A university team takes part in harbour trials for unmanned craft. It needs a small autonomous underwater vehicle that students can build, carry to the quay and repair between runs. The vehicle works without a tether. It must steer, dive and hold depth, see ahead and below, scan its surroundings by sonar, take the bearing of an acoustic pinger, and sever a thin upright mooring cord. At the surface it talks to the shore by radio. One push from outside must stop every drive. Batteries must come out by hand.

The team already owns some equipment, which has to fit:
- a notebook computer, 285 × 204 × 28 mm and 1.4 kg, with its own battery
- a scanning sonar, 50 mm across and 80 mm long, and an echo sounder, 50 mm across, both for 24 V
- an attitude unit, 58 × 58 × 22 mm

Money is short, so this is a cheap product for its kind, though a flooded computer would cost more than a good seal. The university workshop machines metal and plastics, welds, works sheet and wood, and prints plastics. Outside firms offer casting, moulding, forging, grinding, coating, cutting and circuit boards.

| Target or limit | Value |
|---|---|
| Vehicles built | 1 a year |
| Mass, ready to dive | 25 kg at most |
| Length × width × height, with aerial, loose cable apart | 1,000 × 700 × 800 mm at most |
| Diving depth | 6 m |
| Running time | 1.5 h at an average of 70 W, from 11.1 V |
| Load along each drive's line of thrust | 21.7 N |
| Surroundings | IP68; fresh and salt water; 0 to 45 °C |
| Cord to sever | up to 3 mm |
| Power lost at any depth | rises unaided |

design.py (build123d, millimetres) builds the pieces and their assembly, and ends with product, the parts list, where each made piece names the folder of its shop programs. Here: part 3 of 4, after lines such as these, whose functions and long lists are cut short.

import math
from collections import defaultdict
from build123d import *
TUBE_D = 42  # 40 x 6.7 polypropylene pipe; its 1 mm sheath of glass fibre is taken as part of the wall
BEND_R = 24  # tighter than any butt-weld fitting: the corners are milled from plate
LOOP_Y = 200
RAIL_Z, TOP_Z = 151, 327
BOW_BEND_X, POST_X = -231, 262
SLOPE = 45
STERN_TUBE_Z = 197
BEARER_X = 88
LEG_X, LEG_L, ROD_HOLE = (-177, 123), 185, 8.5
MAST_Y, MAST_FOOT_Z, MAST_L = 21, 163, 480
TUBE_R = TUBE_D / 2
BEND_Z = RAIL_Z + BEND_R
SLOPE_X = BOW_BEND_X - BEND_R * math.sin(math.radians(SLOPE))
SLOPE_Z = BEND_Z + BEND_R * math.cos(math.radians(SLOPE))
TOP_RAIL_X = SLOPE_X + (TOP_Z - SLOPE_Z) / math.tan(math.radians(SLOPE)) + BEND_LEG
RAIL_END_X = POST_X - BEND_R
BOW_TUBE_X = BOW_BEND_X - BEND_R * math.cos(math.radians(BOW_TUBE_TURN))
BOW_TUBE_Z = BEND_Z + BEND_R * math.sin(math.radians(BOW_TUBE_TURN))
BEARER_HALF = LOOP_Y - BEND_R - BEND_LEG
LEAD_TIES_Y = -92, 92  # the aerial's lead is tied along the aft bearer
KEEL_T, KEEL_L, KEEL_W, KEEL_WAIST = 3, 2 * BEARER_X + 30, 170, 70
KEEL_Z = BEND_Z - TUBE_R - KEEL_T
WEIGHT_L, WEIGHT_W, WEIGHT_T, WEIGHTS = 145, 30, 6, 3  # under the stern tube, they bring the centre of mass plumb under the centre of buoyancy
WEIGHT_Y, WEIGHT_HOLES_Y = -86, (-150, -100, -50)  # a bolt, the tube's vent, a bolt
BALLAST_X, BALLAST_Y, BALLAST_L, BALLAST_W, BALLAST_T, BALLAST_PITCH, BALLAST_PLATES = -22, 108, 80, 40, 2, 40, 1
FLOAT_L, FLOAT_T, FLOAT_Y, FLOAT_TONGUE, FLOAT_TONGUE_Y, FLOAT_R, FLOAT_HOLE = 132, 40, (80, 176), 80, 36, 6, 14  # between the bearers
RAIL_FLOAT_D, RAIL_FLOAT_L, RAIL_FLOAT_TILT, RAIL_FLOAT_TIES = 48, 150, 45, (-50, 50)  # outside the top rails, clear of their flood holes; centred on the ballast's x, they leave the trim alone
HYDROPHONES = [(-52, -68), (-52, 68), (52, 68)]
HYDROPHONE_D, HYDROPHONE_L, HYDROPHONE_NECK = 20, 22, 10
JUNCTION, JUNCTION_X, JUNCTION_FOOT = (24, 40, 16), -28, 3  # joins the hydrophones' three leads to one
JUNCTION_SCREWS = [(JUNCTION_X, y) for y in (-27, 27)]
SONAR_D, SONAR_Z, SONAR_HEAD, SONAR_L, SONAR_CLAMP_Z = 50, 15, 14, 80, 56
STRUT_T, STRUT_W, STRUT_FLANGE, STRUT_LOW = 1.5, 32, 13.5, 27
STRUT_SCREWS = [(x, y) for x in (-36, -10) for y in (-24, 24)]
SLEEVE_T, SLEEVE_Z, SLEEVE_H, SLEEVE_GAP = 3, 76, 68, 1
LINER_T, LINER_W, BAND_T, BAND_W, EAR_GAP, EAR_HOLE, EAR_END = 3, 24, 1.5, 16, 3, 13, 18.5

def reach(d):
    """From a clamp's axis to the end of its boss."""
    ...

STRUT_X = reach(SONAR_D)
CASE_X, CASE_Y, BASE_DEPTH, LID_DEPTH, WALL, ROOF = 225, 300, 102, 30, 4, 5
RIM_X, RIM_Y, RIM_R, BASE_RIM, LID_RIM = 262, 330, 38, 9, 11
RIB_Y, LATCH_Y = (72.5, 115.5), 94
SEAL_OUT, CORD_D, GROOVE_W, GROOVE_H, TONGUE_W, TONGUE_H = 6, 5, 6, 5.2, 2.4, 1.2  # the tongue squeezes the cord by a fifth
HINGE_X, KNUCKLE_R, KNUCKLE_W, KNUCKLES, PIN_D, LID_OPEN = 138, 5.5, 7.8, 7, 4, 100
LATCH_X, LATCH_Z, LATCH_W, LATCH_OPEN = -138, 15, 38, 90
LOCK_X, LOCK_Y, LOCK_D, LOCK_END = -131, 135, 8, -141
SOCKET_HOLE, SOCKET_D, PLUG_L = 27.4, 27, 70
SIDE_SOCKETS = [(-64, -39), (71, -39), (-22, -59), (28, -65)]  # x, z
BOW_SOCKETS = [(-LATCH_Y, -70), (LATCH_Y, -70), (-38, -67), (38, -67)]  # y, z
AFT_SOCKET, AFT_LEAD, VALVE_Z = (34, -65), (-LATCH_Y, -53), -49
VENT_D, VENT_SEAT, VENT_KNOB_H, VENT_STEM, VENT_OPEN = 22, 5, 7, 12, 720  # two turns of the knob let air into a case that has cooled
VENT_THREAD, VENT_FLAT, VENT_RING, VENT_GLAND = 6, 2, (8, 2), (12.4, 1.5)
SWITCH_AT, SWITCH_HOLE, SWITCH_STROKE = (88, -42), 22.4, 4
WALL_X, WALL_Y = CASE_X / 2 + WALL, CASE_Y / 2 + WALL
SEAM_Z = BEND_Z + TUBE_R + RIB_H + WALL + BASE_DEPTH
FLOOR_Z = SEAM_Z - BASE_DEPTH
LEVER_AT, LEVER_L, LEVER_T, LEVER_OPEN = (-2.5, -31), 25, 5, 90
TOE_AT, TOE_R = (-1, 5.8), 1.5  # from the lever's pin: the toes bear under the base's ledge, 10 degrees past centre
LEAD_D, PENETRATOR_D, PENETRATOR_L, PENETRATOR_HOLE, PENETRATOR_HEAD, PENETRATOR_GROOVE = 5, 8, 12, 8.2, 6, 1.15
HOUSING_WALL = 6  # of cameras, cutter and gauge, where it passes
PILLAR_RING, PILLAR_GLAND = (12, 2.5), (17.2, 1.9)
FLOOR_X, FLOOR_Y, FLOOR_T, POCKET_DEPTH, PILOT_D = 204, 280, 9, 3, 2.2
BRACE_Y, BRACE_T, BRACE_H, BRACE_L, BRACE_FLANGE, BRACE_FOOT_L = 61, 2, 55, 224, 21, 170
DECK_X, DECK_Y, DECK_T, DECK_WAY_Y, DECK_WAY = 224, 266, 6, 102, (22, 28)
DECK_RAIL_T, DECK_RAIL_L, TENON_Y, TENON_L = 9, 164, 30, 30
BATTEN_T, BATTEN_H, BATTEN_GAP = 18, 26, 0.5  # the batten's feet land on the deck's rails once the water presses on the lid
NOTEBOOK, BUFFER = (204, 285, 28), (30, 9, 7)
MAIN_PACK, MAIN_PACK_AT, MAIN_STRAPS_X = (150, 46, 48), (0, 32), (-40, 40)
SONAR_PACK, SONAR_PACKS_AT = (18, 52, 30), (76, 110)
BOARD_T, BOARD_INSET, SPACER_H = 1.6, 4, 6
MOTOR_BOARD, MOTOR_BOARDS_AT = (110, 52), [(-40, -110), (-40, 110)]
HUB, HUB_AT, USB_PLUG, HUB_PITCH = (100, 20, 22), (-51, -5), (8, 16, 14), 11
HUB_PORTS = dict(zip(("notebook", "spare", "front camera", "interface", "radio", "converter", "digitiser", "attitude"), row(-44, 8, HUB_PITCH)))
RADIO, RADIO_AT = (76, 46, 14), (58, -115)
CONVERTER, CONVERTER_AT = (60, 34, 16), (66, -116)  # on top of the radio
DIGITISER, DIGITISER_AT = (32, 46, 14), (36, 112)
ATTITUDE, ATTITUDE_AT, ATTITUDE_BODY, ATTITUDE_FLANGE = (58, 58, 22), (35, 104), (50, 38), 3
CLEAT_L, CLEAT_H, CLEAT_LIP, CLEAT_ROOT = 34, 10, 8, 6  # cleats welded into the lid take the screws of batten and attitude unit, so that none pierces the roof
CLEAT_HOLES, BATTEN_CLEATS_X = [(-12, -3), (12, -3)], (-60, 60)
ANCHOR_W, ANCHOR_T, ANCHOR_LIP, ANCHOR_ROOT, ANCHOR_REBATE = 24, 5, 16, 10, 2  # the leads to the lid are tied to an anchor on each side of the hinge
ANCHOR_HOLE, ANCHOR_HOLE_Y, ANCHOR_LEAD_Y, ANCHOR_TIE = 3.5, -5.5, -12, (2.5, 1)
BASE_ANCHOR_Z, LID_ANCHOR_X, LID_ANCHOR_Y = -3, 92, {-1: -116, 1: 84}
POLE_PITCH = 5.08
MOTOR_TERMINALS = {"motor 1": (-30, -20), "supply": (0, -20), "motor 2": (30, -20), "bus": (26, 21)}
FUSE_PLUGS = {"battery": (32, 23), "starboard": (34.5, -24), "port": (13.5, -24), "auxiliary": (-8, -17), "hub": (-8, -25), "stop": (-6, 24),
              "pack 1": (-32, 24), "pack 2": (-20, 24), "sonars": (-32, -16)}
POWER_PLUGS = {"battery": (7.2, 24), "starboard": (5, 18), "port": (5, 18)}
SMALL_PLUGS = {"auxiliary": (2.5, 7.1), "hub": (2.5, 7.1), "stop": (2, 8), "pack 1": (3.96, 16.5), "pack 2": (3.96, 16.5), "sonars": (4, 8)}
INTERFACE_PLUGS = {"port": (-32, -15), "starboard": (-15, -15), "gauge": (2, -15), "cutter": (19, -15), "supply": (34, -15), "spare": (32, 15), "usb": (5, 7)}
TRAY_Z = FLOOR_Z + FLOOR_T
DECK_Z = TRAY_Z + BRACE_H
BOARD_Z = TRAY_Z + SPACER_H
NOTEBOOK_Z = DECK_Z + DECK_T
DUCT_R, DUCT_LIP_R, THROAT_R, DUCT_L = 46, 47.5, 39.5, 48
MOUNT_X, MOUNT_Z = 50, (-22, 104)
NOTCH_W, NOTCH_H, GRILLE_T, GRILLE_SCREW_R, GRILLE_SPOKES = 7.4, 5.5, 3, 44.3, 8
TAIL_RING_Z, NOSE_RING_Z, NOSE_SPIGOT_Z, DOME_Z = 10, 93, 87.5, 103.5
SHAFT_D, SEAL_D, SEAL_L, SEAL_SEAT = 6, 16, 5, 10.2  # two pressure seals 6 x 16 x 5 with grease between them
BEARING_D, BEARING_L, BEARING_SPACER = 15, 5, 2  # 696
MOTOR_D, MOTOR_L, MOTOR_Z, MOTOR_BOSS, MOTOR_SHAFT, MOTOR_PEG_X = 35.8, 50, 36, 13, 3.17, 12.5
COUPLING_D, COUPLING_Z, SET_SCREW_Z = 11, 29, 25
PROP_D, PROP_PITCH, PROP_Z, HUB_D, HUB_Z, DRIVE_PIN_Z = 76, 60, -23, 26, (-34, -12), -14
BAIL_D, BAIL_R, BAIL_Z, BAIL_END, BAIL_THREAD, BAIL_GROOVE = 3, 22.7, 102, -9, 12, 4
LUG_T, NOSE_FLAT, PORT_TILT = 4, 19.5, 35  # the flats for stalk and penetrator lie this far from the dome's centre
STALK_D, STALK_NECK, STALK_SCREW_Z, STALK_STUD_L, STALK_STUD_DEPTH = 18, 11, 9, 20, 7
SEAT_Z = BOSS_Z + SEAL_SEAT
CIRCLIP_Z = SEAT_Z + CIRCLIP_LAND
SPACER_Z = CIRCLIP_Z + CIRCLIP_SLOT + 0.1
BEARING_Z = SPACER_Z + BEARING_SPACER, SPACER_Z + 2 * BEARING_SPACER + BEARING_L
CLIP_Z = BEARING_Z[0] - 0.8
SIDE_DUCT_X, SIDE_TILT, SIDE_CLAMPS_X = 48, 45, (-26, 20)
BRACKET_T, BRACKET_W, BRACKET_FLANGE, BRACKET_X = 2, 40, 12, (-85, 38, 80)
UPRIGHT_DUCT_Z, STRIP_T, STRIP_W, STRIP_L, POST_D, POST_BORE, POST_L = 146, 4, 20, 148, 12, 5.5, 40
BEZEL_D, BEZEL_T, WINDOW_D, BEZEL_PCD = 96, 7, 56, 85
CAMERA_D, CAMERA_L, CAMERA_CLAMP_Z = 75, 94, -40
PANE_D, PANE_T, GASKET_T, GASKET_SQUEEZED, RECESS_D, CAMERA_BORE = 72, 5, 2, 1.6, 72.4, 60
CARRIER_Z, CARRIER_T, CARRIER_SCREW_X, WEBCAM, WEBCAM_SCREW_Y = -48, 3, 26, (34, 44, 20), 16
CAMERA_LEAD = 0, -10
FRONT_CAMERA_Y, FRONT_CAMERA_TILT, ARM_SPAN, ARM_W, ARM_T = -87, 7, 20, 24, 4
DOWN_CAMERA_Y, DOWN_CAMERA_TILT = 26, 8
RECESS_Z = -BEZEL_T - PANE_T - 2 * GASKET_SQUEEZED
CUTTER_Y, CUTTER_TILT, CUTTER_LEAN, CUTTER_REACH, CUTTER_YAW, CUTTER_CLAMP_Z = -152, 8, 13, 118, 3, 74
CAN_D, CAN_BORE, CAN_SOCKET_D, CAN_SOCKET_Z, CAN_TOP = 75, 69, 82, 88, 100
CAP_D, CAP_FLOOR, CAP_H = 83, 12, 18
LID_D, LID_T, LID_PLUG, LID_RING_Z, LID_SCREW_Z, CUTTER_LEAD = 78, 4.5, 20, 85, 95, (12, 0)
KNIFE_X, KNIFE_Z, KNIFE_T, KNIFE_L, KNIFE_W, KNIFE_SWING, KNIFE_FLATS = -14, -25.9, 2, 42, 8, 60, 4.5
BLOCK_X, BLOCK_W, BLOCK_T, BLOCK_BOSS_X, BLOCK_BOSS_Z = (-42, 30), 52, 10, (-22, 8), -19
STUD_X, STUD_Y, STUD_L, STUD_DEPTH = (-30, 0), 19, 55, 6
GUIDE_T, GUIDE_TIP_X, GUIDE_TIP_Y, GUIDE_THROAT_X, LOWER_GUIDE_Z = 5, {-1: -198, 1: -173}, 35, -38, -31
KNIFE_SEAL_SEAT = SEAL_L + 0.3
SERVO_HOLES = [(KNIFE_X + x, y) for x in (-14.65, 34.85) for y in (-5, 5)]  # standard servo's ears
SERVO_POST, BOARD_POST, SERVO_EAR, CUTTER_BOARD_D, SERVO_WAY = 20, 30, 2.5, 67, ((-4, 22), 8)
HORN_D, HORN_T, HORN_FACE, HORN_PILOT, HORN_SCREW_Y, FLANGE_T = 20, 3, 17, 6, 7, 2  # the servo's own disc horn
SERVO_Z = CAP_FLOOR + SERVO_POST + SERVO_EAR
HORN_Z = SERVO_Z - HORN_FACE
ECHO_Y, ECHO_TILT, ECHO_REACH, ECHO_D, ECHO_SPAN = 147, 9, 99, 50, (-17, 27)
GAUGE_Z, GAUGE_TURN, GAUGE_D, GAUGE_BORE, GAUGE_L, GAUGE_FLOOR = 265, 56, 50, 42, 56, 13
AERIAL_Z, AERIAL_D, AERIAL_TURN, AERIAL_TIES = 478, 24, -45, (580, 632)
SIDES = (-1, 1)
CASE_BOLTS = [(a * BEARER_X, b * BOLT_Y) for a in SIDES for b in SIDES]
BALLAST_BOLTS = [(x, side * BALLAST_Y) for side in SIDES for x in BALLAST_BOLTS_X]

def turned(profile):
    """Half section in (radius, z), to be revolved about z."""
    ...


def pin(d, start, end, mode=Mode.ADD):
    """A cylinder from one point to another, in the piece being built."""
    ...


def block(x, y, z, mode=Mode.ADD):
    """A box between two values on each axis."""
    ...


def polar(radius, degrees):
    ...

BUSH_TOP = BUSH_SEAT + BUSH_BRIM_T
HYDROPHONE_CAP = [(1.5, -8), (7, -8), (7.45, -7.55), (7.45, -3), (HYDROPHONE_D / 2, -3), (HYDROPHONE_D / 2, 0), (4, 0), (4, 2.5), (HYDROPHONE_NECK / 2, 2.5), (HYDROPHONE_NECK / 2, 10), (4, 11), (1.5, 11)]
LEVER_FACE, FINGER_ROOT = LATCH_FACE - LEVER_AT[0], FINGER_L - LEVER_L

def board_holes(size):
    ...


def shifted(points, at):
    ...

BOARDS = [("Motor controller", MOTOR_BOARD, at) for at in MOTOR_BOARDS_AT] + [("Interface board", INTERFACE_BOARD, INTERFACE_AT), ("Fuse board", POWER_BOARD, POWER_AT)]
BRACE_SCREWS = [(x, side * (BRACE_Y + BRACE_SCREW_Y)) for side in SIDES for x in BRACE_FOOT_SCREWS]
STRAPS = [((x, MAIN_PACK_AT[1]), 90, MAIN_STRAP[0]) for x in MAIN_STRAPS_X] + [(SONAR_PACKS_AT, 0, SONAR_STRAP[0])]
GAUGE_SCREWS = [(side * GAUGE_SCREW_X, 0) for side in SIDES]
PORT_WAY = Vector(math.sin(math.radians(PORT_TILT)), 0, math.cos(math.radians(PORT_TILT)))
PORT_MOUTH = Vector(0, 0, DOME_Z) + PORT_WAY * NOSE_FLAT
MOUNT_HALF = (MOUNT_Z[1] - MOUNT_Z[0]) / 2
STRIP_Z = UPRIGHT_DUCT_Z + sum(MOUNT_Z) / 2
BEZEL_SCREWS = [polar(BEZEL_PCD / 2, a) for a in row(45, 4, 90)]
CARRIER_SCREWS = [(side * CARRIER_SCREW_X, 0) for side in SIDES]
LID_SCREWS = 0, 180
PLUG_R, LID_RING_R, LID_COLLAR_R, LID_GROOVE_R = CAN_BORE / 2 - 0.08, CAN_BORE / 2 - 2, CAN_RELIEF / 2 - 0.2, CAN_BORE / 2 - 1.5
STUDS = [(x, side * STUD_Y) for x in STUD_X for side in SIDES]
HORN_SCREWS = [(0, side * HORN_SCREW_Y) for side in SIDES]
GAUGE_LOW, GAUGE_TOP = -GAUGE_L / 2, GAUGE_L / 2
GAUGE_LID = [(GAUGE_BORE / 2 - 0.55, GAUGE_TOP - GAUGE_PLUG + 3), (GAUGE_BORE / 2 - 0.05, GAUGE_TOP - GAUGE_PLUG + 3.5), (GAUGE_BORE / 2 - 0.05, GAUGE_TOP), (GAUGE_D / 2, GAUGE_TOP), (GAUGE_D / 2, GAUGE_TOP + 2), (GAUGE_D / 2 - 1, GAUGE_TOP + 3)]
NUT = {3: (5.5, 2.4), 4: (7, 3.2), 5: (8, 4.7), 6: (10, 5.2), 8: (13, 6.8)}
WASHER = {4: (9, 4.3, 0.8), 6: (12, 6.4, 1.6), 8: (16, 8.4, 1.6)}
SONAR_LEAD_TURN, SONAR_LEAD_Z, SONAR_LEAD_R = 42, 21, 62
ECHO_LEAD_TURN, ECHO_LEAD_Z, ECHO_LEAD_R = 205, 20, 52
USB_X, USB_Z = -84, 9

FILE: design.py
def make_notebook():
    x, y, z = NOTEBOOK
    with BuildPart() as notebook:
        with BuildSketch():
            RectangleRounded(x, y, 8)
        extrude(amount=z)
        chamfer(notebook.edges().group_by(Axis.Z)[-1], 3)
        with BuildSketch(Plane.XY.offset(z - 9)):
            Rectangle(x + 2, y + 2)
            RectangleRounded(x - 3, y - 3, 6.5, mode=Mode.SUBTRACT)
        extrude(amount=1, mode=Mode.SUBTRACT)
        for side in SIDES:
            block((USB_X - 7, USB_X + 7), (side * (y / 2 - 1), side * (y / 2 + 6)), (USB_Z - 4, USB_Z + 6))
    return notebook.part


def make_aerial():
    """Its lead leaves at z = 0; knuckle and whip stand above the mast"""
    r = AERIAL_D / 2
    with BuildPart() as aerial:
        revolve(turned([(0, 0), (4.5, 0), (6, 62), (r, 96), (r, 184), (r - 4, 190), (5, 192), (4, 228), (0, 230)]), Axis.Z)
        pin(22, (0, 0, 164), (30, 0, 164))
    return aerial.part


TIE_W = 4.8


def make_cable_tie(first, second):
    """Round two diameters, the second on the +x side of the first; its lock lies on the other side."""
    with BuildPart() as tie:
        for grow, mode in ((1.2, Mode.ADD), (0, Mode.SUBTRACT)):
            with BuildSketch(mode=Mode.PRIVATE) as loop:
                Circle(first / 2 + grow)
                with Locations(((first + second) / 2, 0)):
                    Circle(second / 2 + grow)
                make_hull()
            extrude(loop.sketch, TIE_W, dir=(0, 0, 1), mode=mode)
        block((-first / 2 - 7, -first / 2 - 0.5), (-3.5, 3.5), (-0.6, TIE_W + 0.6))
    return tie.part


def make_anchor_tie(lead):
    """Round an anchor's lip and the lead on it, in the anchor's own axes."""
    width, t = ANCHOR_TIE
    start, stop, low, high = -ANCHOR_LIP, ANCHOR_HOLE_Y - t / 2, ANCHOR_REBATE, ANCHOR_T + lead
    with BuildPart() as tie:
        with BuildSketch(Plane.YZ):
            with Locations(((start + stop) / 2, (low + high) / 2)):
                RectangleRounded(stop - start + 2 * t, high - low + 2 * t, t)
                Rectangle(stop - start, high - low, mode=Mode.SUBTRACT)
        extrude(amount=width / 2, both=True)
        block((-2.2, 2.2), (start - t - 3, start - t / 2), (high - 3.5, high + t))  # its lock
    return tie.part


# ======== Putting it together
X, Y, Z = Vector(1, 0, 0), Vector(0, 1, 0), Vector(0, 0, 1)
FLIP = Rot(180, 0, 0)
PLACES, JOINS, JOINTS, DRIVES, BODIES = defaultdict(list), [], [], [], defaultdict(list)


def facing(origin, z, x=None):
    """A place whose z axis, and x axis if given, point that way."""
    return Plane(origin, x_dir=x, z_dir=z).location


def point(place, *at):
    return [round(v, 3) for v in (place * Pos(*at)).position]


def direction(place, way):
    return [round(v, 5) for v in (place * Pos(Vector(way).normalized())).position - place.position]


class Stage:
    """The steps that build one group, in that group's own axes."""

    def __init__(self, at=Location()):
        self.at, self.steps = at, []

    def place(self, piece, at=Location()):
        PLACES[piece].append(self.at * at)
        return f"{piece}-{len(PLACES[piece])}"

    def step(self, copies, way, travel=60, at=Location(), **words):
        self.steps.append({"put": copies, "from": direction(self.at * at, way), "travel": travel, **words})

    def put(self, piece, at=Location(), way=None, travel=60, onto=None, join=None):
        """One copy. It comes along its own z axis, unless a way is given."""
        copy = self.place(piece, at)
        self.step([copy], Z if way is None else way, travel, at if way is None else Location())
        if join:
            JOINS.extend([copy, other, join] for other in ([onto] if isinstance(onto, str) else onto))
        return copy

    def aside(self, at=Location()):
        return Stage(self.at * at)

    def fit(self, group, name, way, travel):
        self.steps.append({"group": name, "steps": group.steps})
        self.step(["@" + name], way, travel)


def hinge(name, on, moves, place, axis, **words):
    JOINTS.append({"name": name, "type": "hinge", "on": on, "moves": moves, "at": point(place, 0, 0, 0), "axis": direction(place, axis), **words})


def tied(stage, piece, at, onto, how="tied"):
    copy = stage.place(piece, at)
    stage.steps.append({"put": [copy], "in_place": how})
    JOINS.extend([copy, other, "tie"] for other in onto)
    return copy


def penetrate(stage, at, wall=None):
    """A lead's penetrator, from the wet side: into a tapped hole, or through a wall with a nut behind it."""
    stage.put("Penetrator O-ring", at * Pos(0, 0, PENETRATOR_GROOVE / 2), travel=15)
    stage.put("Penetrator", at, travel=25)
    if wall:
        stage.put("Penetrator nut", at * Pos(0, 0, -wall) * FLIP, travel=20)


def saddle(stage, d, at, way=None, travel=40, held=None):
    """The half of a clamp that has the boss, with its liner. The boss points along x of its place."""
    half = stage.aside(at)
    band = half.put(f"Clamp saddle {d}")
    liner = half.put(f"Clamp liner {d}", way=-X, travel=d, onto=band, join="snap")
    stage.fit(half, band, direction(at, X) if way is None else way, travel)
    if held:
        JOINS.append([liner, held, "clamp"])
    return liner


def strap(stage, d, at, held, wing=0, travel=12):
    """The other half and its two screws; wing is the side of a wing screw."""
    half = stage.aside(at * Rot(0, 0, 180))
    band = half.put(f"Clamp strap {d}")
    liner = half.put(f"Clamp liner {d}", way=-X, travel=d, onto=band, join="snap")
    stage.fit(half, band, direction(at, -X), d / 2 + travel)
    JOINS.append([liner, held, "clamp"])
    for side in SIDES:
        seat = at * facing((-EAR_GAP / 2 - BAND_T, side * (d / 2 + EAR_HOLE), 0), -X, Z)
        stage.put("Wing screw" if side == wing else "Clamp screw", seat, travel=30)


def on_cross_tube(x, y, z, degrees):
    """A clamp's place on a tube across the vehicle; its boss points so many degrees above straight ahead."""
    return facing((x, y, z), Y, (-math.cos(math.radians(degrees)), 0, math.sin(math.radians(degrees))))


def outrigger(stage, tube_copy, at, distance, d, turn, name):
    """A clamp on a tube, and on a stud a second one or a band clip. Gives that one's place and the copy that grips."""
    arm, gap = stage.aside(), distance - reach(TUBE_D) - reach(d)
    saddle(arm, TUBE_D, at, held=tube_copy)
    length = 42 if gap > 20 else 35 if gap > 10 else 16
    middle = reach(TUBE_D) + gap / 2
    arm.put(f"Clamp stud {length}" if gap > 10 else "Short stud with thread lock", at * facing((middle + length / 2, 0, 0), X))
    if gap > 10:
        for x in (reach(TUBE_D), reach(TUBE_D) + gap - NUT[8][1]):
            arm.put("Nut M8", at * facing((x, 0, 0), X))
    outer = at * Pos(distance, 0, 0) * Rot(turn, 0, 0) * Rot(0, 0, 180)
    liner = saddle(arm, d, outer, way=direction(at, X)) if d == CAN_D else arm.put("Band clip", outer, way=direction(at, X))
    stage.fit(arm, name, direction(at, X), 30)
    strap(stage, TUBE_D, at, tube_copy)
    return outer, liner


def sledge(stage):
    tubes = {}
    for side in SIDES:
        loop, y = stage.aside(), side * LOOP_Y
        corner = lambda x, z, start: facing((x, y, z), -Y, (math.cos(math.radians(start)), 0, math.sin(math.radians(start))))
        chain = [("Bottom rail", Pos(0, y, RAIL_Z)), ("Drilled bend 90", corner(RAIL_END_X, BEND_Z, -90)), ("Rear post", Pos(POST_X, y, 0) * Rot(0, -90, 0)),
                 ("Bend 90", corner(RAIL_END_X, TOP_Z - BEND_R, 0)), ("Top rail", Pos(0, y, TOP_Z)), ("Bend 45", corner(TOP_RAIL_X, TOP_Z - BEND_R, 90)),
                 ("Slope tube", Pos(SLOPE_X, y, SLOPE_Z) * Rot(0, -SLOPE, 0)), ("Bend 135", corner(BOW_BEND_X, BEND_Z, 90 + SLOPE))]
        copies = [loop.put(piece, at, way=Y) for piece, at in chain]
        JOINS.extend([a, b, "weld"] for a, b in zip(copies, copies[1:] + copies[:1]))  # hot-plate butt welds, each 1.5 mm of melt off a length that is cut so much longer; the beads are dressed flush
        stage.fit(loop, f"side loop {side}", side * Y, 60)
        tubes[side] = copies
        if side < 0:
            tubes["bow"] = stage.put("Bow tube", facing((BOW_TUBE_X, 0, BOW_TUBE_Z), Z, Y), way=Y)
            tubes["stern"] = stage.put("Stern tube", facing((POST_X, 0, STERN_TUBE_Z), Z, Y), way=Y)
        JOINS.extend([[tubes["bow"], copies[7], "weld"], [tubes["stern"], copies[1], "weld"], [tubes["stern"], copies[2], "weld"]])  # hot-air fillet welds
    for x in (-BEARER_X, BEARER_X):
        feet = [stage.put("Bearer foot", facing((x, side * BEARER_HALF, RAIL_Z), -side * X, Z), way=Vector(0, -side, 1).normalized(), onto=tubes[side][0], join="weld") for side in SIDES]
        tubes["bearer"] = stage.put("Bearer", facing((x, 0, BEND_Z), Z, Y), way=Z, onto=feet, join="weld")
    for side in SIDES:
        for x in LEG_X:
            through_bolted(stage, "Leg", x, side * LOOP_Y, RAIL_Z, LEG_L, -Z)
    foot = Pos(LEG_X[1], -LOOP_Y, 0) * Pos(0, 0, 22)  # the port aft leg carries a coupling nut, locked by a wing nut
    stage.put("Long nut", foot * Rot(0, 0, 30), way=-Z)
    stage.put("Wing nut", foot * FLIP)
    return tubes


def through_bolted(stage, piece, x, y, z, top, way):
    """A threaded rod through a tube: one nut is set on it as a head, and a lock nut on its short end draws it tight."""
    rod = stage.put(piece, Pos(x, y, top), way=way, travel=60)
    for side in SIDES:
        seat = facing((x, y, z + side * TUBE_R), side * Z)
        far = (top - z if side > 0 else z - top + (LEG_L if piece == "Leg" else MAST_L)) - TUBE_R + 5
        stage.put("Washer M8", seat, travel=far)
        stage.put("Nut M8 with thread lock" if side == way.Z else "Lock nut M8", seat * Pos(0, 0, WASHER[8][2]), travel=far)
    return rod

CASE = Pos(0, 0, SEAM_Z)
SOCKETS = {f"{name} {k + 1}": CASE * facing((x, side * WALL_Y, z), side * Y, -side * X) for name, side in (("port", -1), ("starboard", 1)) for k, (x, z) in enumerate(SIDE_SOCKETS)}
SOCKETS.update({f"bow {k + 1}": CASE * facing((-WALL_X, y, z), -X, -Y) for k, (y, z) in enumerate(BOW_SOCKETS)})
SOCKETS["aft"] = CASE * facing((WALL_X, *AFT_SOCKET), X, Y)
SPARE_SOCKETS = "bow 3", "bow 4"  # I2C and USB for the modules of other missions, capped
CIRCUITS = {"port 1": "USB", "port 2": "Cutter", "port 3": "Thruster", "port 4": "Sonar", "starboard 1": "USB", "starboard 2": "Thruster", "starboard 3": "Thruster", "starboard 4": "Hydrophone",
            "bow 1": "Thruster", "bow 2": "Sonar", "bow 3": "Gauge", "bow 4": "USB", "aft": "Gauge"}
VENT = CASE * facing((-WALL_X, 0, VALVE_Z), -X, Y)
BASE_ANCHORS = {side: CASE * facing((CASE_X / 2, side * DECK_WAY_Y, BASE_ANCHOR_Z), -X, Y) for side in SIDES}  # their lips stand up between lead and seal
LID_ANCHORS = {side: CASE * facing((LID_ANCHOR_X, y, LID_DEPTH), -Z, Y) for side, y in LID_ANCHOR_Y.items()}
ANCHOR_TIES = {-1: "Stop lead tie", 1: "Attitude lead tie"}
AERIAL_ENTRY = CASE * facing((WALL_X, *AFT_LEAD), X)
SWITCH = CASE * Pos(*SWITCH_AT, LID_DEPTH + ROOF)


def panel_mounted(stage, piece, gasket, nut, at):
    stage.put(gasket, at, travel=20)
    copy = stage.put(piece, at, travel=30)
    return copy, stage.put(nut, at * Pos(0, 0, -WALL) * FLIP, travel=25)


def case_half(stage, piece, guard, z, up):
    """Base or lid, which is sold with its padlock guards on."""
    half = [stage.place(piece, CASE), *[stage.place(guard, CASE * facing((LOCK_X, side * LOCK_Y, z), up * Z, X)) for side in SIDES]]
    stage.step(half, Z)
    return half


def anchors(stage, places, half):
    fitted = []
    for side, at in places.items():
        anchor = stage.put("Lead anchor", at, travel=20, onto=half, join="weld")
        fitted += [anchor, tied(stage, ANCHOR_TIES[side], at, [anchor], "threaded")]
    return fitted


def vent(stage):
    valve, _ = panel_mounted(stage, "Relief valve", "Valve gasket", "Valve nut", VENT)
    seal = stage.put("Vent O-ring", VENT * Pos(0, 0, VENT_SEAT - VENT_GLAND[1] / 2), travel=15)
    knob = stage.put("Vent knob", VENT * Pos(0, 0, VENT_SEAT), travel=20)
    BODIES["vent knob"].append(knob)
    hinge("vent", "frame", "vent knob", VENT, Z, type="screw", pitch=1, range=[0, 360 * VENT_STEM], comes_out=True, holds_by=[knob, seal])


def keel(stage):
    under = stage.aside()
    keel_plate = under.put("Keel plate", Pos(0, 0, KEEL_Z))
    for x, y in BALLAST_BOLTS:
        under.put("Clinch nut M6", Pos(x, y, KEEL_Z + KEEL_T), travel=10, onto=keel_plate, join="press")
    for side in SIDES:
        under.put("Float", Pos(0, 0, KEEL_Z + KEEL_T + FLOAT_T / 2) * Rot(90 - 90 * side, 0, 0) * Pos(0, 0, -FLOAT_T / 2), way=Z, onto=keel_plate, join="glue")
    for x, y in HYDROPHONES:
        hydrophone = under.aside(Pos(x, y, KEEL_Z))
        cup = hydrophone.put("Hydrophone cup")
        hydrophone.put("Piezo disc", Pos(0, 0, 2 - HYDROPHONE_L), onto=cup, join="glue")
        hydrophone.put("Hydrophone cap", onto=cup, join="glue")
        under.fit(hydrophone, cup, -Z, 30)
        under.put("Hydrophone nut", Pos(x, y, KEEL_Z + KEEL_T))
    under.put("Lead junction", Pos(JUNCTION_X, 0, KEEL_Z + KEEL_T))
    for x, y in JUNCTION_SCREWS:
        under.put("Strut screw", Pos(x, y, KEEL_Z) * FLIP)
        under.put("Lock nut M4", Pos(x, y, KEEL_Z + KEEL_T + JUNCTION_FOOT))
    strut = under.put("Sonar strut", Pos(STRUT_X, 0, 0), way=-Z)
    for x, y in STRUT_SCREWS:
        under.put("Strut screw", Pos(STRUT_X + x, y, KEEL_Z - STRUT_T) * FLIP)
        under.put("Lock nut M4", Pos(STRUT_X + x, y, KEEL_Z + KEEL_T))
    clamp, at = Pos(0, 0, SONAR_CLAMP_Z), Pos(0, 0, SONAR_Z)
    clip = under.put("Band clip", clamp, way=-X)
    seat = facing((STRUT_X + STRUT_T, 0, SONAR_CLAMP_Z), X)
    under.put("Washer M8", seat)
    under.put("Boss screw with thread lock", seat * Pos(0, 0, WASHER[8][2]))
    sonar, head = under.place("Sonar", at), under.place("Sonar head", at)
    under.step([sonar, head], -Z, 80)
    JOINS.append([clip, sonar, "clamp"])
    sleeve = under.place("Sonar sleeve", Pos(0, 0, SLEEVE_Z))
    under.steps.append({"put": [sleeve], "in_place": "wound"})
    JOINS.append([sleeve, strut, "glue"])
    BODIES["sonar head"].append(head)
    hinge("sonar", "frame", "sonar head", at, Z)
    DRIVES.append({"joint": "sonar", "by": [sonar, head], "rated": 0.02, "peak": 0.04, "speed": 45})
    stage.fit(under, "keel", -Z, 100)


def hull(stage):
    """The case is sealed on its four pillars on the bench. It then stands on its ribs, and the keel plate holds the pillars in the bearers."""
    shell = stage.aside()
    base, *_ = case_half(shell, "Case base", "Base padlock guard", -BASE_RIM, -1)
    anchors(shell, BASE_ANCHORS, base)
    for name, at in SOCKETS.items():
        panel_mounted(shell, f"{CIRCUITS[name]} socket", "Socket gasket", "Socket nut", at)
    vent(shell)
    penetrate(shell, AERIAL_ENTRY, WALL)
    floor = shell.put("Floor board", Pos(0, 0, FLOOR_Z), travel=200)
    for x, y in CASE_BOLTS:
        shell.put("Floor bush", Pos(x, y, FLOOR_Z))
        shell.put("Pillar O-ring", Pos(x, y, FLOOR_Z - WALL - PILLAR_GLAND[1] / 2), way=-Z, travel=15)
        shell.put("Case pillar", Pos(x, y, FLOOR_Z - WALL), way=-Z)
        shell.put("Case bolt with thread lock", Pos(x, y, FLOOR_Z + BUSH_TOP), travel=80)
    stage.fit(shell, "case base", Z, 240)
    keel(stage)
    for x, y in CASE_BOLTS:
        on_washer(stage, "Keel bolt with thread lock", Pos(x, y, KEEL_Z) * FLIP)
    return base, floor


def on_washer(stage, piece, seat):
    stage.put("Washer M6", seat)
    stage.put(piece, seat * Pos(0, 0, WASHER[6][2]), travel=80)


def trim(stage):
    under, bolts = STERN_TUBE_Z - TUBE_R, [Pos(POST_X, y, 0) for y in WEIGHT_HOLES_Y[::2]]
    for at in bolts:
        on_washer(stage, "Weight bolt", at * Pos(0, 0, under + TUBE_D))
    for k in range(WEIGHTS):
        stage.put("Trim weight", Pos(POST_X, WEIGHT_Y, under - (k + 0.5) * WEIGHT_T), way=-Z)
    for at in bolts:
        on_washer(stage, "Lock nut M6", at * Pos(0, 0, under - WEIGHTS * WEIGHT_T) * FLIP)


def ballast(stage):
    for side in SIDES:
        for k in range(BALLAST_PLATES):
            stage.put("Ballast plate", Pos(BALLAST_X, side * BALLAST_Y, KEEL_Z - (k + 0.5) * BALLAST_T), way=-Z)
    for x, y in BALLAST_BOLTS:
        on_washer(stage, "Ballast bolt with thread lock", Pos(x, y, KEEL_Z - BALLAST_PLATES * BALLAST_T) * FLIP)


def rail_floats(stage, tubes):
    across, up = polar(1, RAIL_FLOAT_TILT)
    for side in SIDES:
        rail, out, middle = tubes[side][4], Vector(0, side * across, up), Vector(BALLAST_X, side * LOOP_Y, TOP_Z)
        foam = stage.put("Rail float", facing(middle - X * (RAIL_FLOAT_L / 2) + out * ((TUBE_D + RAIL_FLOAT_D) / 2), X), way=out)
        for x in RAIL_FLOAT_TIES:
            tied(stage, "Float tie", facing(middle + X * (x - TIE_W / 2), X, out), (rail, foam))


def electronics(stage, floor):
    """All is mounted on the floor board and plugged in from above; the deck and the notebook are then laid in loose."""
    braces = [stage.put("Steel brace", Pos(0, side * BRACE_Y, TRAY_Z) * Rot(0, 0, 90 - side * 90), travel=160) for side in SIDES]
    for x, y in BRACE_SCREWS:
        stage.put("Tapping screw", Pos(x, y, TRAY_Z + BRACE_T), travel=80)
    for piece, size, at in BOARDS:
        for x, y in shifted(board_holes(size), at):
            stage.put("Board spacer", Pos(x, y, TRAY_Z), travel=20)
        stage.put(piece, Pos(*at, BOARD_Z) * Rot(0, 0, 180 if at == MOTOR_BOARDS_AT[0] else 0), travel=160)  # terminals face inboard
        for x, y in shifted(board_holes(size), at):
            stage.put("Board screw", Pos(x, y, BOARD_Z + BOARD_T))
    # The modules stick on foam tape, which is not drawn
    *_, radio = [stage.put(piece, Pos(*at, TRAY_Z), travel=160, onto=floor, join="glue") for piece, at in (("USB hub", HUB_AT), ("Hydrophone digitiser", DIGITISER_AT), ("Wireless adapter", RADIO_AT))]
    stage.put("Serial converter", Pos(*CONVERTER_AT, TRAY_Z + RADIO[2]), travel=160, onto=radio, join="glue")
    z = TRAY_Z - POCKET_DEPTH
    main = stage.put("Main battery", Pos(*MAIN_PACK_AT, z), travel=160)
    pair = [stage.put("Sonar battery", Pos(SONAR_PACKS_AT[0] + side * SONAR_PACK[0] / 2, SONAR_PACKS_AT[1], z), travel=160) for side in SIDES]
    for at, turn, _ in STRAPS:
        piece, packs = ("Sonar pack strap", pair) if at == SONAR_PACKS_AT else ("Main pack strap", [main])
        tied(stage, piece, Pos(*at, z) * Rot(0, 0, turn), [floor, *packs], "threaded")
    upper = stage.aside()
    deck = upper.put("Deck", Pos(0, 0, DECK_Z))
    for side in SIDES:
        upper.put("Deck rail", facing((side * (DECK_X / 2 - DECK_RAIL_T), 0, NOTEBOOK_Z), side * X, side * Y), way=Z, onto=deck, join="glue")
        upper.put("Notebook buffer", facing((0, side * (NOTEBOOK[1] + BUFFER[2]) / 2, NOTEBOOK_Z + BUFFER[1] / 2), Y, X), way=Z, onto=deck, join="glue")
    stage.fit(upper, "deck", Z, 100)
    JOINS.extend([deck, brace, "rests"] for brace in braces)
    stage.put("Notebook", Pos(0, 0, NOTEBOOK_Z), travel=100, onto=deck, join="rests")


BENDS, STOPS, LATCHES_OPEN = [], [], {}


def latch(stage, name, side, base, lid):
    at = CASE * Pos(LATCH_X, side * LATCH_Y, LATCH_Z)
    pivot, pair = at * Pos(LEVER_AT[0], 0, LEVER_AT[1]), stage.aside()
    link, lever = pair.place("Latch link", at), pair.place("Latch lever", pivot)
    fingers = [pair.place("Latch finger", pivot * Pos(LEVER_FACE + LEVER_T / 2, edge * LATCH_W / 2, FINGER_ROOT) * Rot(0, 0, 90 - 90 * edge)) for edge in SIDES]
    pair.step([link, lever, *fingers], Z)
    BODIES[f"{name} latch"] += [link, pair.put("Lever pin", pivot * facing((0, -18, 0), Y), travel=40, onto=link, join="press")]
    BODIES[f"{name} lever"] += [lever, *fingers]
    stage.steps.append({"group": f"{name} latch", "steps": pair.steps})
    hooked = {"at": point(pivot, TOE_AT[0], 0, TOE_AT[1]), "axis": [0, 1, 0], "angle": -30}  # the toes go under the ledge first
    stage.steps.append({"put": [f"@{name} latch"], "turn": hooked, "path": [[0, 0, -2], [-30, 0, 0]]})
    BODIES["lid"].append(stage.put("Latch pin", at * facing((0, -side * 22.5, 0), side * Y), way=-side * Y, travel=58, onto=lid, join="press"))
    BENDS.extend([finger, base] for finger in fingers)
    hinge(f"{name} latch", "lid", f"{name} latch", at, Y, range=[0, LATCH_OPEN], after={f"{name} lever": LEVER_OPEN}, holds_by="hand")
    hinge(f"{name} lever", f"{name} latch", f"{name} lever", pivot, Y, range=[0, LEVER_OPEN], holds_by=[fingers[0], base])
    STOPS.extend([{"joint": f"{name} latch", "at": LATCH_OPEN, "between": [link, lid]}, {"joint": f"{name} lever", "at": LEVER_OPEN, "between": [lever, link]}])
    LATCHES_OPEN.update({f"{name} lever": LEVER_OPEN, f"{name} latch": LATCH_OPEN})


def lid_fittings(stage, lid):
    """The batten is screwed to two cleats, which are then welded in; the attitude unit slides in between two more, and screws pin its flange."""
    beam = stage.aside(CASE * Pos(0, 0, LID_DEPTH))
    batten = beam.put("Lid batten", facing((0, BATTEN_T / 2, 0), -Y, X))
    fitted = [batten, beam.put("Notebook buffer", facing((0, 0, -BATTEN_H - BUFFER[1] / 2), Y, X), way=-Z, onto=batten, join="glue")]  # keeps notebook and deck down
    for x in BATTEN_CLEATS_X:
        at = facing((x, -BATTEN_T / 2 - CLEAT_H, -CLEAT_ROOT), Y, -X)
        fitted.append(beam.put("Lid cleat", at, way=-Y, onto=lid, join="weld"))
        fitted += [beam.put("Board screw", at * Pos(*place, ATTITUDE_FLANGE) * FLIP) for place in CLEAT_HOLES]
    stage.fit(beam, "batten", -Z, 60)
    seat = CASE * Pos(*ATTITUDE_AT, LID_DEPTH) * FLIP
    cleats = [seat * Rot(0, 0, turn) * Pos(0, ATTITUDE[1] / 2, 0) for turn in (0, 180)]
    fitted += [stage.put("Lid cleat", at, onto=lid, join="weld") for at in cleats]
    fitted.append(stage.place("Attitude unit", seat))
    stage.steps.append({"put": fitted[-1:], "path": [[-ATTITUDE[0], 0, 0], [0, 0, -60]]})
    return fitted + [stage.put("Tapping screw", at * Pos(*place, CLEAT_H)) for at in cleats for place in CLEAT_HOLES]


def cover(stage, base):
    top, on_lid = stage.aside(), BODIES["lid"]
    on_lid += case_half(top, "Case lid", "Lid padlock guard", LID_RIM, 1)
    lid = on_lid[0]
    on_lid += anchors(top, LID_ANCHORS, lid)
    on_lid.append(top.put("Lid seal", CASE * Pos(0, 0, (GROOVE_H + TONGUE_H) / 2), way=-Z, onto=lid, join="snap"))
    on_lid.append(top.put("Switch gasket", SWITCH))
    switch, button = top.place("Kill switch", SWITCH), top.place("Kill button", SWITCH)
    top.step([switch, button], Z)
    on_lid += [switch, top.put("Switch nut", SWITCH * Pos(0, 0, -ROOF) * FLIP)]
    BODIES["kill button"].append(button)
    on_lid += lid_fittings(top, lid)
    stage.fit(top, "lid", Z, 100)
    for side in SIDES:
        stage.put("Hinge pin", CASE * facing((HINGE_X, side * (LATCH_Y - 27.5), 0), side * Y), way=-side * Y, travel=60, onto=base, join="press")
    hinge("lid", "frame", "lid", CASE * Pos(HINGE_X, 0, 0), Y, range=[0, LID_OPEN], after=LATCHES_OPEN, holds_by="hand")
    STOPS.append({"joint": "lid", "at": LID_OPEN, "between": [lid, base]})
    for name, side in (("port", -1), ("starboard", 1)):
        latch(stage, name, side, base, lid)
    JOINTS.append({"name": "kill switch", "type": "slide", "on": "lid", "moves": "kill button", "at": point(SWITCH, 0, 0, 0), "axis": [0, 0, -1], "range": [0, SWITCH_STROKE], "holds_by": [switch, button]})


THRUSTERS = {}


def thruster(stage, name, at):
    """Built on the bench: cartridge, motor, housing and duct, all drawn together by the bail."""
    THRUSTERS[name] = at
    unit = stage.aside(at)
    tail = unit.put("Tail cap")
    spindle = unit.aside()
    shaft = spindle.put("Propeller shaft")
    turning = [shaft]
    for z in BEARING_Z[::-1]:
        inner, outer = spindle.place("Bearing inner ring", Pos(0, 0, z)), spindle.place("Bearing outer ring", Pos(0, 0, z))
        spindle.step([inner, outer], -Z, 70)
        JOINS.append([inner, shaft, "press"])  # the outer rings and their spacers lie between the bore's shoulder and the circlip
        turning.append(inner)
        if z == BEARING_Z[1]:
            spindle.put("Bearing spacer", Pos(0, 0, z - BEARING_SPACER), way=-Z, travel=70)
    turning.append(spindle.put("E-clip", Pos(0, 0, CLIP_Z + 0.05), way=-X, travel=15, onto=shaft, join="snap"))
    unit.fit(spindle, f"{name} spindle", -Z, 50)
    unit.put("Bearing spacer", Pos(0, 0, SPACER_Z), way=-Z)
    unit.put("Circlip", Pos(0, 0, CIRCLIP_Z), way=-Z, onto=tail, join="snap")
    for k in range(2):
        unit.put("Lip seal", Pos(0, 0, SEAT_Z - k * SEAL_L) * FLIP, onto=tail, join="press")
    unit.put("Housing O-ring", Pos(0, 0, TAIL_RING_Z))
    engine = unit.aside(Pos(0, 0, MOTOR_Z))
    motor, armature = engine.place("Motor"), engine.place("Armature")
    engine.step([motor, armature], Z)
    for side in SIDES:
        engine.put("Motor screw", Pos(side * MOTOR_PEG_X, 0, 0) * FLIP)
    unit.fit(engine, f"{name} motor", Z, 30)
    turning += [armature, unit.put("Coupling screw with thread lock", facing((0, 5.3, SET_SCREW_Z), Y), travel=25)]
    unit.put("Motor housing", travel=100)
    nose = unit.aside()
    nose.put("Nose cap")
    nose.put("Housing O-ring", Pos(0, 0, NOSE_RING_Z), way=-Z, travel=15)
    nose.put("Buffer ring", Pos(0, 0, (MOTOR_Z + MOTOR_L + NOSE_SPIGOT_Z) / 2), way=-Z, travel=15)
    penetrate(nose, facing(PORT_MOUTH, PORT_WAY, Y))
    stalk = facing((NOSE_FLAT, 0, MOUNT_Z[1]), X, Y)
    nose.put("Stalk stud with thread lock", stalk * Pos(0, 0, STALK_STUD_L - STALK_STUD_DEPTH))
    nose.put("Nose stalk", stalk)
    nose.put("Screw M3", stalk * facing((2.5 + 8, 0, STALK_SCREW_Z), X), travel=20)
    unit.fit(nose, f"{name} nose", Z, 30)
    duct = unit.put("Duct", way=-Z)
    unit.put("Mount insert", facing((MOUNT_X, 0, MOUNT_Z[0]), X), onto=duct, join="press")  # knurled and set hot; its knurl is not drawn
    unit.put("Bail", travel=140)
    for side in SIDES:
        unit.put("Lock nut M3", Pos(0, side * BAIL_R, -LUG_T) * FLIP)
    turning.append(unit.put("Drive pin", facing((-7, 0, DRIVE_PIN_Z), X), travel=16, onto=shaft, join="press"))
    turning += [unit.put("Propeller", way=-Z), unit.put("Lock nut M4", Pos(0, 0, HUB_Z[0]) * FLIP)]
    unit.put("Propeller guard", Pos(0, 0, NOTCH_H - DUCT_L - GRILLE_T), way=-Z)
    for side in SIDES:
        unit.put("Tapping screw", Pos(0, side * GRILLE_SCREW_R, NOTCH_H - DUCT_L - GRILLE_T) * FLIP)
    BODIES[f"{name} propeller"] += turning
    hinge(f"{name} thruster", "frame", f"{name} propeller", at * Pos(0, 0, BEARING_Z[0]), Z)
    DRIVES.append({"joint": f"{name} thruster", "by": [motor, armature], "rated": 0.12, "peak": 0.3, "speed": 14400})  # on 11.1 V: 2,400 rpm, 3.3 A and 12 N of thrust
    return unit


def side_thruster(stage, name, side, rail):
    out = Vector(0, side * math.cos(math.radians(SIDE_TILT)), math.sin(math.radians(SIDE_TILT)))
    foot = Vector(0, side * LOOP_Y, RAIL_Z)
    clamps = [facing(foot + X * x, X, out) for x in SIDE_CLAMPS_X]
    seat = facing(foot + out * reach(TUBE_D), out, X)
    pod = stage.aside()
    pod.put("Thruster bracket", seat)
    for x, at in zip(SIDE_CLAMPS_X, clamps):
        saddle(pod, TUBE_D, at, way=-out, held=rail)
        pod.put("Boss screw with thread lock", seat * Pos(x, 0, BRACKET_T))
    axis = facing(foot + out * (reach(TUBE_D) + BRACKET_T + MOUNT_X) + X * SIDE_DUCT_X, -X, -out)
    pod.fit(thruster(pod, name, axis), f"{name} thruster", out, 40)
    for z in MOUNT_Z:
        pod.put("Bracket screw with thread lock", seat * Pos(SIDE_DUCT_X - z, 0, 0) * FLIP, travel=20)
    stage.fit(pod, f"{name} pod", out, 40)
    for at in clamps:
        strap(stage, TUBE_D, at, rail, wing=-side)


def upright_mount(stage, x, z, tube_copy):
    out = X * math.copysign(1, x)
    clamp = facing((x, 0, z), Y, out)
    seat = facing(Vector(x, 0, STRIP_Z) + out * reach(TUBE_D), out, Y * out.X)
    saddle(stage, TUBE_D, clamp, held=tube_copy)
    strap(stage, TUBE_D, clamp, tube_copy)
    stage.put("Thruster strip", seat)
    stage.put("Boss screw with thread lock", seat * Pos(0, z - STRIP_Z, STRIP_T))
    return seat


def upright_thruster(stage, name, seat):
    out = Vector(direction(seat, Z))
    axis = facing(seat.position + Z * (UPRIGHT_DUCT_Z - STRIP_Z) - out * (POST_L + MOUNT_X), Z, out)
    stage.steps += [{"group": f"{name} thruster", "steps": thruster(stage, name, axis).steps}, {"put": [f"@{name} thruster"], "path": [list(out * -30), [0, 0, 240]]}]
    for side in SIDES:
        stage.put("Thruster post", seat * Pos(0, side * MOUNT_HALF, -POST_L), way=Y, travel=30)
        stage.put("Post screw with thread lock", seat * Pos(0, side * MOUNT_HALF, STRIP_T))


def camera(stage, at):
    unit = stage.aside(at)
    shell = unit.put("Camera shell")
    penetrate(unit, Pos(*CAMERA_LEAD, -CAMERA_L) * FLIP, HOUSING_WALL)
    insert = unit.aside(Pos(0, 0, CARRIER_Z))
    insert.put("Camera carrier")
    insert.put("Webcam", Pos(0, 0, CARRIER_T))
    for side in SIDES:
        insert.put("Screw M3", Pos(0, side * WEBCAM_SCREW_Y, 0) * FLIP)
    unit.fit(insert, f"{shell} insert", Z, 60)
    for x, y in CARRIER_SCREWS:
        unit.put("Tapping screw", Pos(x, y, CARRIER_Z + CARRIER_T))
    sink = (GASKET_T - GASKET_SQUEEZED) / 2
    unit.put("Pane gasket", Pos(0, 0, RECESS_Z - sink))
    unit.put("Pane", Pos(0, 0, RECESS_Z + GASKET_SQUEEZED))
    unit.put("Pane gasket", Pos(0, 0, -BEZEL_T - GASKET_SQUEEZED - sink))
    unit.put("Camera bezel")
    for x, y in BEZEL_SCREWS:
        unit.put("Bezel screw", Pos(x, y, 0))
    return unit, shell


def clamped(stage, unit, body, d, at, liner, wing=0):
    """Lays a module in the saddle that waits for it, and shuts the clamp."""
    stage.fit(unit, body, direction(at, -X), d / 2 + 10)
    JOINS.append([liner, body, "clamp"])
    strap(stage, d, at, body, wing)


MODULES = {}


def front_camera(stage, bow_tube):
    clamp = on_cross_tube(BOW_TUBE_X, FRONT_CAMERA_Y, BOW_TUBE_Z, 90 - FRONT_CAMERA_TILT)
    up, aft = Vector(direction(clamp, X)), Vector(math.cos(math.radians(FRONT_CAMERA_TILT)), 0, math.sin(math.radians(FRONT_CAMERA_TILT)))
    seat = facing(clamp.position + up * reach(TUBE_D), up, aft)
    holder = seat * facing((ARM_SPAN, 0, ARM_T + reach(CAMERA_D)), -X, -Z)
    saddle(stage, TUBE_D, clamp, held=bow_tube)
    strap(stage, TUBE_D, clamp, bow_tube)
    arm = stage.aside()
    arm.put("Camera arm", seat)
    liner = saddle(arm, CAMERA_D, holder, way=up)
    arm.put("Boss screw with thread lock", seat * Pos(ARM_SPAN, 0, 0) * FLIP)
    stage.fit(arm, "camera arm", up, 30)
    stage.put("Boss screw with thread lock", seat * Pos(0, 0, ARM_T))
    MODULES["front camera"] = holder * Pos(0, 0, -CAMERA_CLAMP_Z) * Rot(0, 0, 90)
    clamped(stage, *camera(stage, MODULES["front camera"]), CAMERA_D, holder, liner, wing=1)


def down_camera(stage, bow_tube):
    """The bow thruster goes in between this camera's arm and the camera, which would hide its screws."""
    seat = upright_mount(stage, BOW_TUBE_X, BOW_TUBE_Z, bow_tube)
    clamp = on_cross_tube(BOW_TUBE_X, DOWN_CAMERA_Y, BOW_TUBE_Z, DOWN_CAMERA_TILT)
    holder, liner = outrigger(stage, bow_tube, clamp, reach(TUBE_D) + reach(CAMERA_D), CAMERA_D, 90, "down camera arm")
    upright_thruster(stage, "bow", seat)
    MODULES["down camera"] = holder * Pos(0, 0, -CAMERA_CLAMP_Z) * Rot(0, 0, -90)
    clamped(stage, *camera(stage, MODULES["down camera"]), CAMERA_D, holder, liner)


def cutter(stage, bow_tube):
    clamp = on_cross_tube(BOW_TUBE_X, CUTTER_Y, BOW_TUBE_Z, CUTTER_TILT)
    holder, liner = outrigger(stage, bow_tube, clamp, CUTTER_REACH, CAN_D, -90 - CUTTER_LEAN, "cutter arm")
    MODULES["cutter"] = holder * Pos(0, 0, -CUTTER_CLAMP_Z) * Rot(0, 0, CUTTER_YAW)
    unit, pivot = stage.aside(MODULES["cutter"]), Pos(KNIFE_X, 0, 0) * Rot(0, 0, -KNIFE_SWING / 2)
    floor = unit.put("Canister floor")
    unit.put("Lip seal", Pos(KNIFE_X, 0, KNIFE_SEAL_SEAT) * FLIP, onto=floor, join="press")
    for x, y in SERVO_HOLES:
        unit.put("Servo standoff", Pos(x, y, CAP_FLOOR))
    drive, at = unit.aside(), Pos(KNIFE_X, 0, SERVO_Z) * Rot(0, 180, 0)
    servo, output = drive.place("Servo", at), drive.place("Servo output", pivot * Pos(0, 0, SERVO_Z) * FLIP)
    drive.step([servo, output], Z)
    BODIES["knife"] += [output, drive.put("Knife shaft", pivot, way=-Z)]
    BODIES["knife"] += [drive.put("Horn screw with thread lock", pivot * Pos(x, y, HORN_Z - FLANGE_T) * FLIP) for x, y in HORN_SCREWS]
    unit.fit(drive, "servo", Z, 70)
    for x, y in SERVO_HOLES:
        unit.put("Board standoff", Pos(x, y, SERVO_Z))
    unit.put("Servo board", Pos(0, 0, SERVO_Z + BOARD_POST))
    for x, y in SERVO_HOLES:
        unit.put("Short screw M3", Pos(x, y, SERVO_Z + BOARD_POST + BOARD_T))
    canister = unit.put("Cutter canister", travel=80, onto=floor, join="glue")  # solvent cement
    top = unit.aside()
    top.put("Canister lid")
    top.put("Canister O-ring", Pos(0, 0, LID_RING_Z), way=-Z, travel=15)
    penetrate(top, Pos(*CUTTER_LEAD, CAN_TOP + LID_T), HOUSING_WALL)
    unit.fit(top, "canister lid", Z, 30)
    for a in LID_SCREWS:
        unit.put("Lid screw", facing((*polar(LID_GROOVE_R + 8, a), LID_SCREW_Z), (*polar(1, a), 0)))
    for x, y in STUDS:
        unit.put("Cutter stud", Pos(x, y, STUD_DEPTH - STUD_L) * FLIP)
    unit.put("Cutter block", way=-Z)
    unit.put("Upper guide arm", Pos(0, 0, -BLOCK_T - GUIDE_T), way=-Z)
    for x, y in STUDS:
        unit.put("Nut M3", Pos(x, y, -BLOCK_T - GUIDE_T if x < KNIFE_X else BLOCK_BOSS_Z) * FLIP)
    BODIES["knife"] += [unit.put("Knife", pivot * Pos(0, 0, KNIFE_Z), way=-Z), unit.put("Washer M4", pivot * Pos(0, 0, KNIFE_Z) * FLIP)]
    BODIES["knife"].append(unit.put("Knife nut", pivot * Pos(0, 0, KNIFE_Z - WASHER[4][2]) * FLIP))
    for x, y in STUDS:
        unit.put("Nut M3", Pos(x, y, LOWER_GUIDE_Z + GUIDE_T), way=-Z)
    unit.put("Lower guide arm", Pos(0, 0, LOWER_GUIDE_Z), way=-Z)
    for x, y in STUDS:
        unit.put("Nut M3", Pos(x, y, LOWER_GUIDE_Z) * FLIP)
    clamped(stage, unit, canister, CAN_D, holder, liner)
    hinge("knife", "frame", "knife", unit.at * pivot, Z, range=[0, KNIFE_SWING])
    DRIVES.append({"joint": "knife", "by": [servo, output], "rated": 0.33, "peak": 1, "speed": 350})


def echo_sounder(stage, bow_tube):
    clamp = on_cross_tube(BOW_TUBE_X, ECHO_Y, BOW_TUBE_Z, ECHO_TILT)
    holder, clip = outrigger(stage, bow_tube, clamp, ECHO_REACH, ECHO_D, 0, "echo sounder arm")
    MODULES["echo sounder"] = holder * Rot(0, 0, 180)
    stage.put("Echo sounder", MODULES["echo sounder"], onto=clip, join="clamp")


def depth_gauge(stage, post):
    clamp = facing((POST_X, LOOP_Y, GAUGE_Z), Z, (*polar(1, 180 + GAUGE_TURN), 0))
    holder, clip = outrigger(stage, post, clamp, reach(TUBE_D) + reach(GAUGE_D), GAUGE_D, 0, "depth gauge arm")
    MODULES["depth gauge"] = holder
    unit, floor = stage.aside(holder), GAUGE_LOW + GAUGE_FLOOR
    cup = unit.put("Gauge cup")
    unit.put("Pressure sensor", Pos(0, 0, floor), onto=cup, join="glue")  # potted, its face wet
    for x, y in GAUGE_SCREWS:
        unit.put("Board spacer", Pos(x, y, floor))
    unit.put("Depth board", Pos(0, 0, floor + SPACER_H))
    for x, y in GAUGE_SCREWS:
        unit.put("Board screw", Pos(x, y, floor + SPACER_H + BOARD_T))
    top = unit.aside()
    lid = top.put("Gauge lid")
    penetrate(top, Pos(0, 0, GAUGE_LID[-1][1]), HOUSING_WALL)
    unit.fit(top, lid, Z, 30)
    JOINS.append([lid, cup, "glue"])
    stage.fit(unit, cup, Z, 120)
    JOINS.append([clip, cup, "clamp"])


def mast(stage, bearer):
    rod = through_bolted(stage, "Mast", POST_X, MAST_Y, STERN_TUBE_Z, MAST_FOOT_Z + MAST_L, Z)
    beside = Pos(POST_X, MAST_Y, 0) * Rot(0, 0, AERIAL_TURN)
    MODULES["aerial"] = beside * Pos(4 + AERIAL_D / 2, 0, AERIAL_Z)
    aerial = stage.put("Aerial", MODULES["aerial"], way=direction(beside, X))
    for z in AERIAL_TIES:
        tied(stage, "Aerial tie", beside * Pos(0, 0, z - 6), (rod, aerial))
    for y in LEAD_TIES_Y:  # a snag of the hanging lead pulls on these, and not on the case
        tied(stage, "Lead tie", facing((BEARER_X, y - TIE_W / 2, BEND_Z), Y, X), [bearer])


def vehicle():
    stage = Stage()
    tubes = sledge(stage)
    trim(stage)
    for module in (cutter, down_camera, echo_sounder, front_camera):
        module(stage, tubes["bow"])
    upright_thruster(stage, "stern", upright_mount(stage, POST_X, STERN_TUBE_Z, tubes["stern"]))
    depth_gauge(stage, tubes[1][2])
    base, floor = hull(stage)
    electronics(stage, floor)
    cover(stage, base)
    mast(stage, tubes["bearer"])
    for name, at in SOCKETS.items():
        stage.put("Socket cap" if name in SPARE_SOCKETS else f"{CIRCUITS[name]} plug", at, travel=18 if "bow" in name or name == "aft" else 60)
    for name, side in (("port", -1), ("starboard", 1)):
        side_thruster(stage, name, side, tubes[side][0])
    ballast(stage)
    rail_floats(stage, tubes)
    return stage.steps


def copies(piece, shape):
    return [at * shape for at in PLACES[piece]]


LEAD_FREE, SOCKET_REAR, TERMINAL_FACE, TERMINAL_Z, HEADER_Z = PENETRATOR_HEAD + 1, -10.5, 5.3, 6, 8.7
BLACK, GREY, RED, WHITE = "black rubber", "#bdbab2 plastic", "#c0281e plastic", "white plastic"
ENDS = {}


def end(name, place, *inside):
    """Where a cable comes free, along the z of that place, and its corners from there in to its terminal."""
    ENDS[name] = place, [Vector(point(place, *at)) for at in inside]


def poles(name, place, spacing):
    for sign, side in (("+", 1), ("-", -1)):
        end(f"{name} {sign}", place * Pos(side * spacing / 2, 0, 0))


def terminal(name, board, at, way):
    poles(name, board * facing((at[0], at[1] + way * TERMINAL_FACE, TERMINAL_Z), way * Y, way * X), POLE_PITCH)


def module_face(at, z, size, way, along=0):
    """On a side of a unit that stands at that height."""
    middle = Vector(at[0] + way.X * size[0] / 2, at[1] + way.Y * size[1] / 2, z + size[2] / 2)
    return facing(middle + (Y if way.X else X) * along, way, Y if way.X else X)

def wet_ends():
    for name, at in SOCKETS.items():
        end(f"plug {name}", at * Pos(0, 0, PLUG_L))
    for name, at in THRUSTERS.items():
        end(f"{name} thruster", at * facing(PORT_MOUTH + PORT_WAY * LEAD_FREE, PORT_WAY), (0, 0, -LEAD_FREE - NOSE_FLAT - 12))
    for name in ("front camera", "down camera"):
        webcam = -CAMERA_L - LEAD_FREE - CARRIER_Z - CARRIER_T
        end(name, MODULES[name] * Pos(*CAMERA_LEAD, -CAMERA_L - LEAD_FREE) * FLIP, (0, 0, -14), (0, 0, -22), (0, -6, -38), (0, -6, webcam))
    top = CAN_TOP + LID_T + LEAD_FREE
    end("cutter", MODULES["cutter"] * Pos(*CUTTER_LEAD, top), (0, 0, SERVO_Z + BOARD_POST + HEADER_Z - top))
    top = GAUGE_LID[-1][1] + LEAD_FREE
    end("depth gauge", MODULES["depth gauge"] * Pos(0, 0, top), (0, 0, GAUGE_LOW + GAUGE_FLOOR + SPACER_H + HEADER_Z - top))
    end("echo sounder", MODULES["echo sounder"] * facing((*polar(ECHO_LEAD_R, ECHO_LEAD_TURN), ECHO_LEAD_Z), (*polar(1, ECHO_LEAD_TURN), 0)))
    end("sonar", facing((*polar(SONAR_LEAD_R, SONAR_LEAD_TURN), SONAR_Z + SONAR_LEAD_Z), (*polar(1, SONAR_LEAD_TURN), 0)))
    end("aerial", MODULES["aerial"] * FLIP)
    end("aerial entry", AERIAL_ENTRY * Pos(0, 0, LEAD_FREE), (0, 0, -LEAD_FREE - PENETRATOR_L))
    for name, way, along in (("1", -X, -10), ("2", -X, 10), ("3", X, 13), ("out", X, -4)):
        end(f"junction {name}", module_face((JUNCTION_X, 0), KEEL_Z + KEEL_T + 2, JUNCTION, way, along))
    for k, (x, y) in enumerate(HYDROPHONES):
        end(f"hydrophone {k + 1}", Pos(x, y, KEEL_Z + HYDROPHONE_CAP[-1][1] + 1), (0, 0, 3 - HYDROPHONE_L - HYDROPHONE_CAP[-1][1]))


def dry_ends():
    for name, at in SOCKETS.items():
        end(f"socket {name}", at * Pos(0, 0, SOCKET_REAR) * FLIP)
        poles(f"socket {name}", at * Pos(0, 0, SOCKET_REAR) * FLIP, POLE_PITCH)
    for side, board in zip(("port", "starboard"), PLACES["Motor controller"]):
        for name in ("motor 1", "supply", "motor 2"):
            terminal(f"{side} controller {name}", board, MOTOR_TERMINALS[name], -1)
        end(f"{side} controller bus", board * Pos(*MOTOR_TERMINALS["bus"], HEADER_Z))
    for name, at in FUSE_PLUGS.items():
        pitch, height = (POWER_PLUGS | SMALL_PLUGS)[name]
        poles(f"fuse {name}", PLACES["Fuse board"][0] * Pos(*at, BOARD_T + height) * Rot(0, 0, 180), pitch)
    board = PLACES["Interface board"][0]
    for name, at in INTERFACE_PLUGS.items():
        end(f"interface {name}", board * (facing((at[0] - 1, at[1], TERMINAL_Z + 1), X) if name == "usb" else Pos(*at, HEADER_Z)))
    poles("interface supply", ENDS["interface supply"][0] * Rot(0, 0, 180), 2.5)
    poles("main battery", facing((MAIN_PACK_AT[0] + MAIN_PACK[0] / 2, MAIN_PACK_AT[1] - 12, TRAY_Z + 38), X, -Y), 10)
    for k, side in enumerate(SIDES):
        poles(f"sonar battery {k + 1}", facing((SONAR_PACKS_AT[0] + side * SONAR_PACK[0] / 2, SONAR_PACKS_AT[1] - SONAR_PACK[1] / 2, TRAY_Z + 20), -Y, -X), 4)
    hub = Pos(*HUB_AT, TRAY_Z + HUB[2])
    for name, x in HUB_PORTS.items():
        end(f"hub {name}", hub * Pos(x, 0, USB_PLUG[2]))
    poles("hub supply", hub * Pos(HUB[0] / 2 - 6, 0, 0) * Rot(0, 0, 90), 4)
    converter = CONVERTER_AT, TRAY_Z + RADIO[2], CONVERTER
    for name, way, along in (("usb", Y, -18), ("echo sounder", Y, -4), ("sonar", -X, 10)):
        end(f"converter {name}", module_face(*converter, way, along))
    poles("converter supply", module_face(*converter, Y, 12), 4)
    end("digitiser usb", module_face(DIGITISER_AT, TRAY_Z, DIGITISER, -Y, 8))
    end("digitiser in", module_face(DIGITISER_AT, TRAY_Z, DIGITISER, -Y, -8))
    end("radio usb", module_face(RADIO_AT, TRAY_Z, RADIO, Y, -26))
    end("radio aerial", module_face(RADIO_AT, TRAY_Z, RADIO, Y, 30))
    end("aerial pigtail", AERIAL_ENTRY * Pos(0, 0, -PENETRATOR_L) * FLIP)
    for name, side in (("port", -1), ("starboard", 1)):
        end(f"notebook {name}", Pos(USB_X - 3, side * (NOTEBOOK[1] / 2 + 3), NOTEBOOK_Z + USB_Z - 4) * FLIP)
    for name, (side, d, shift, _) in LID_SPANS.items():
        rise = side * (ANCHOR_W / 2 - 1 + shift), ANCHOR_LEAD_Y - shift, ANCHOR_T + d / 2
        x, y, z = point(BASE_ANCHORS[side], *rise)
        tie_y = BASE_ANCHORS[side].position.Y + side * ANCHOR_TIE[0] / 2
        ENDS[name] = Pos(x, y, SEAM_Z - ANCHOR_LIP) * FLIP, [Vector(x, v, z) for v in (y, tie_y, LOOP_END_Y[side])]
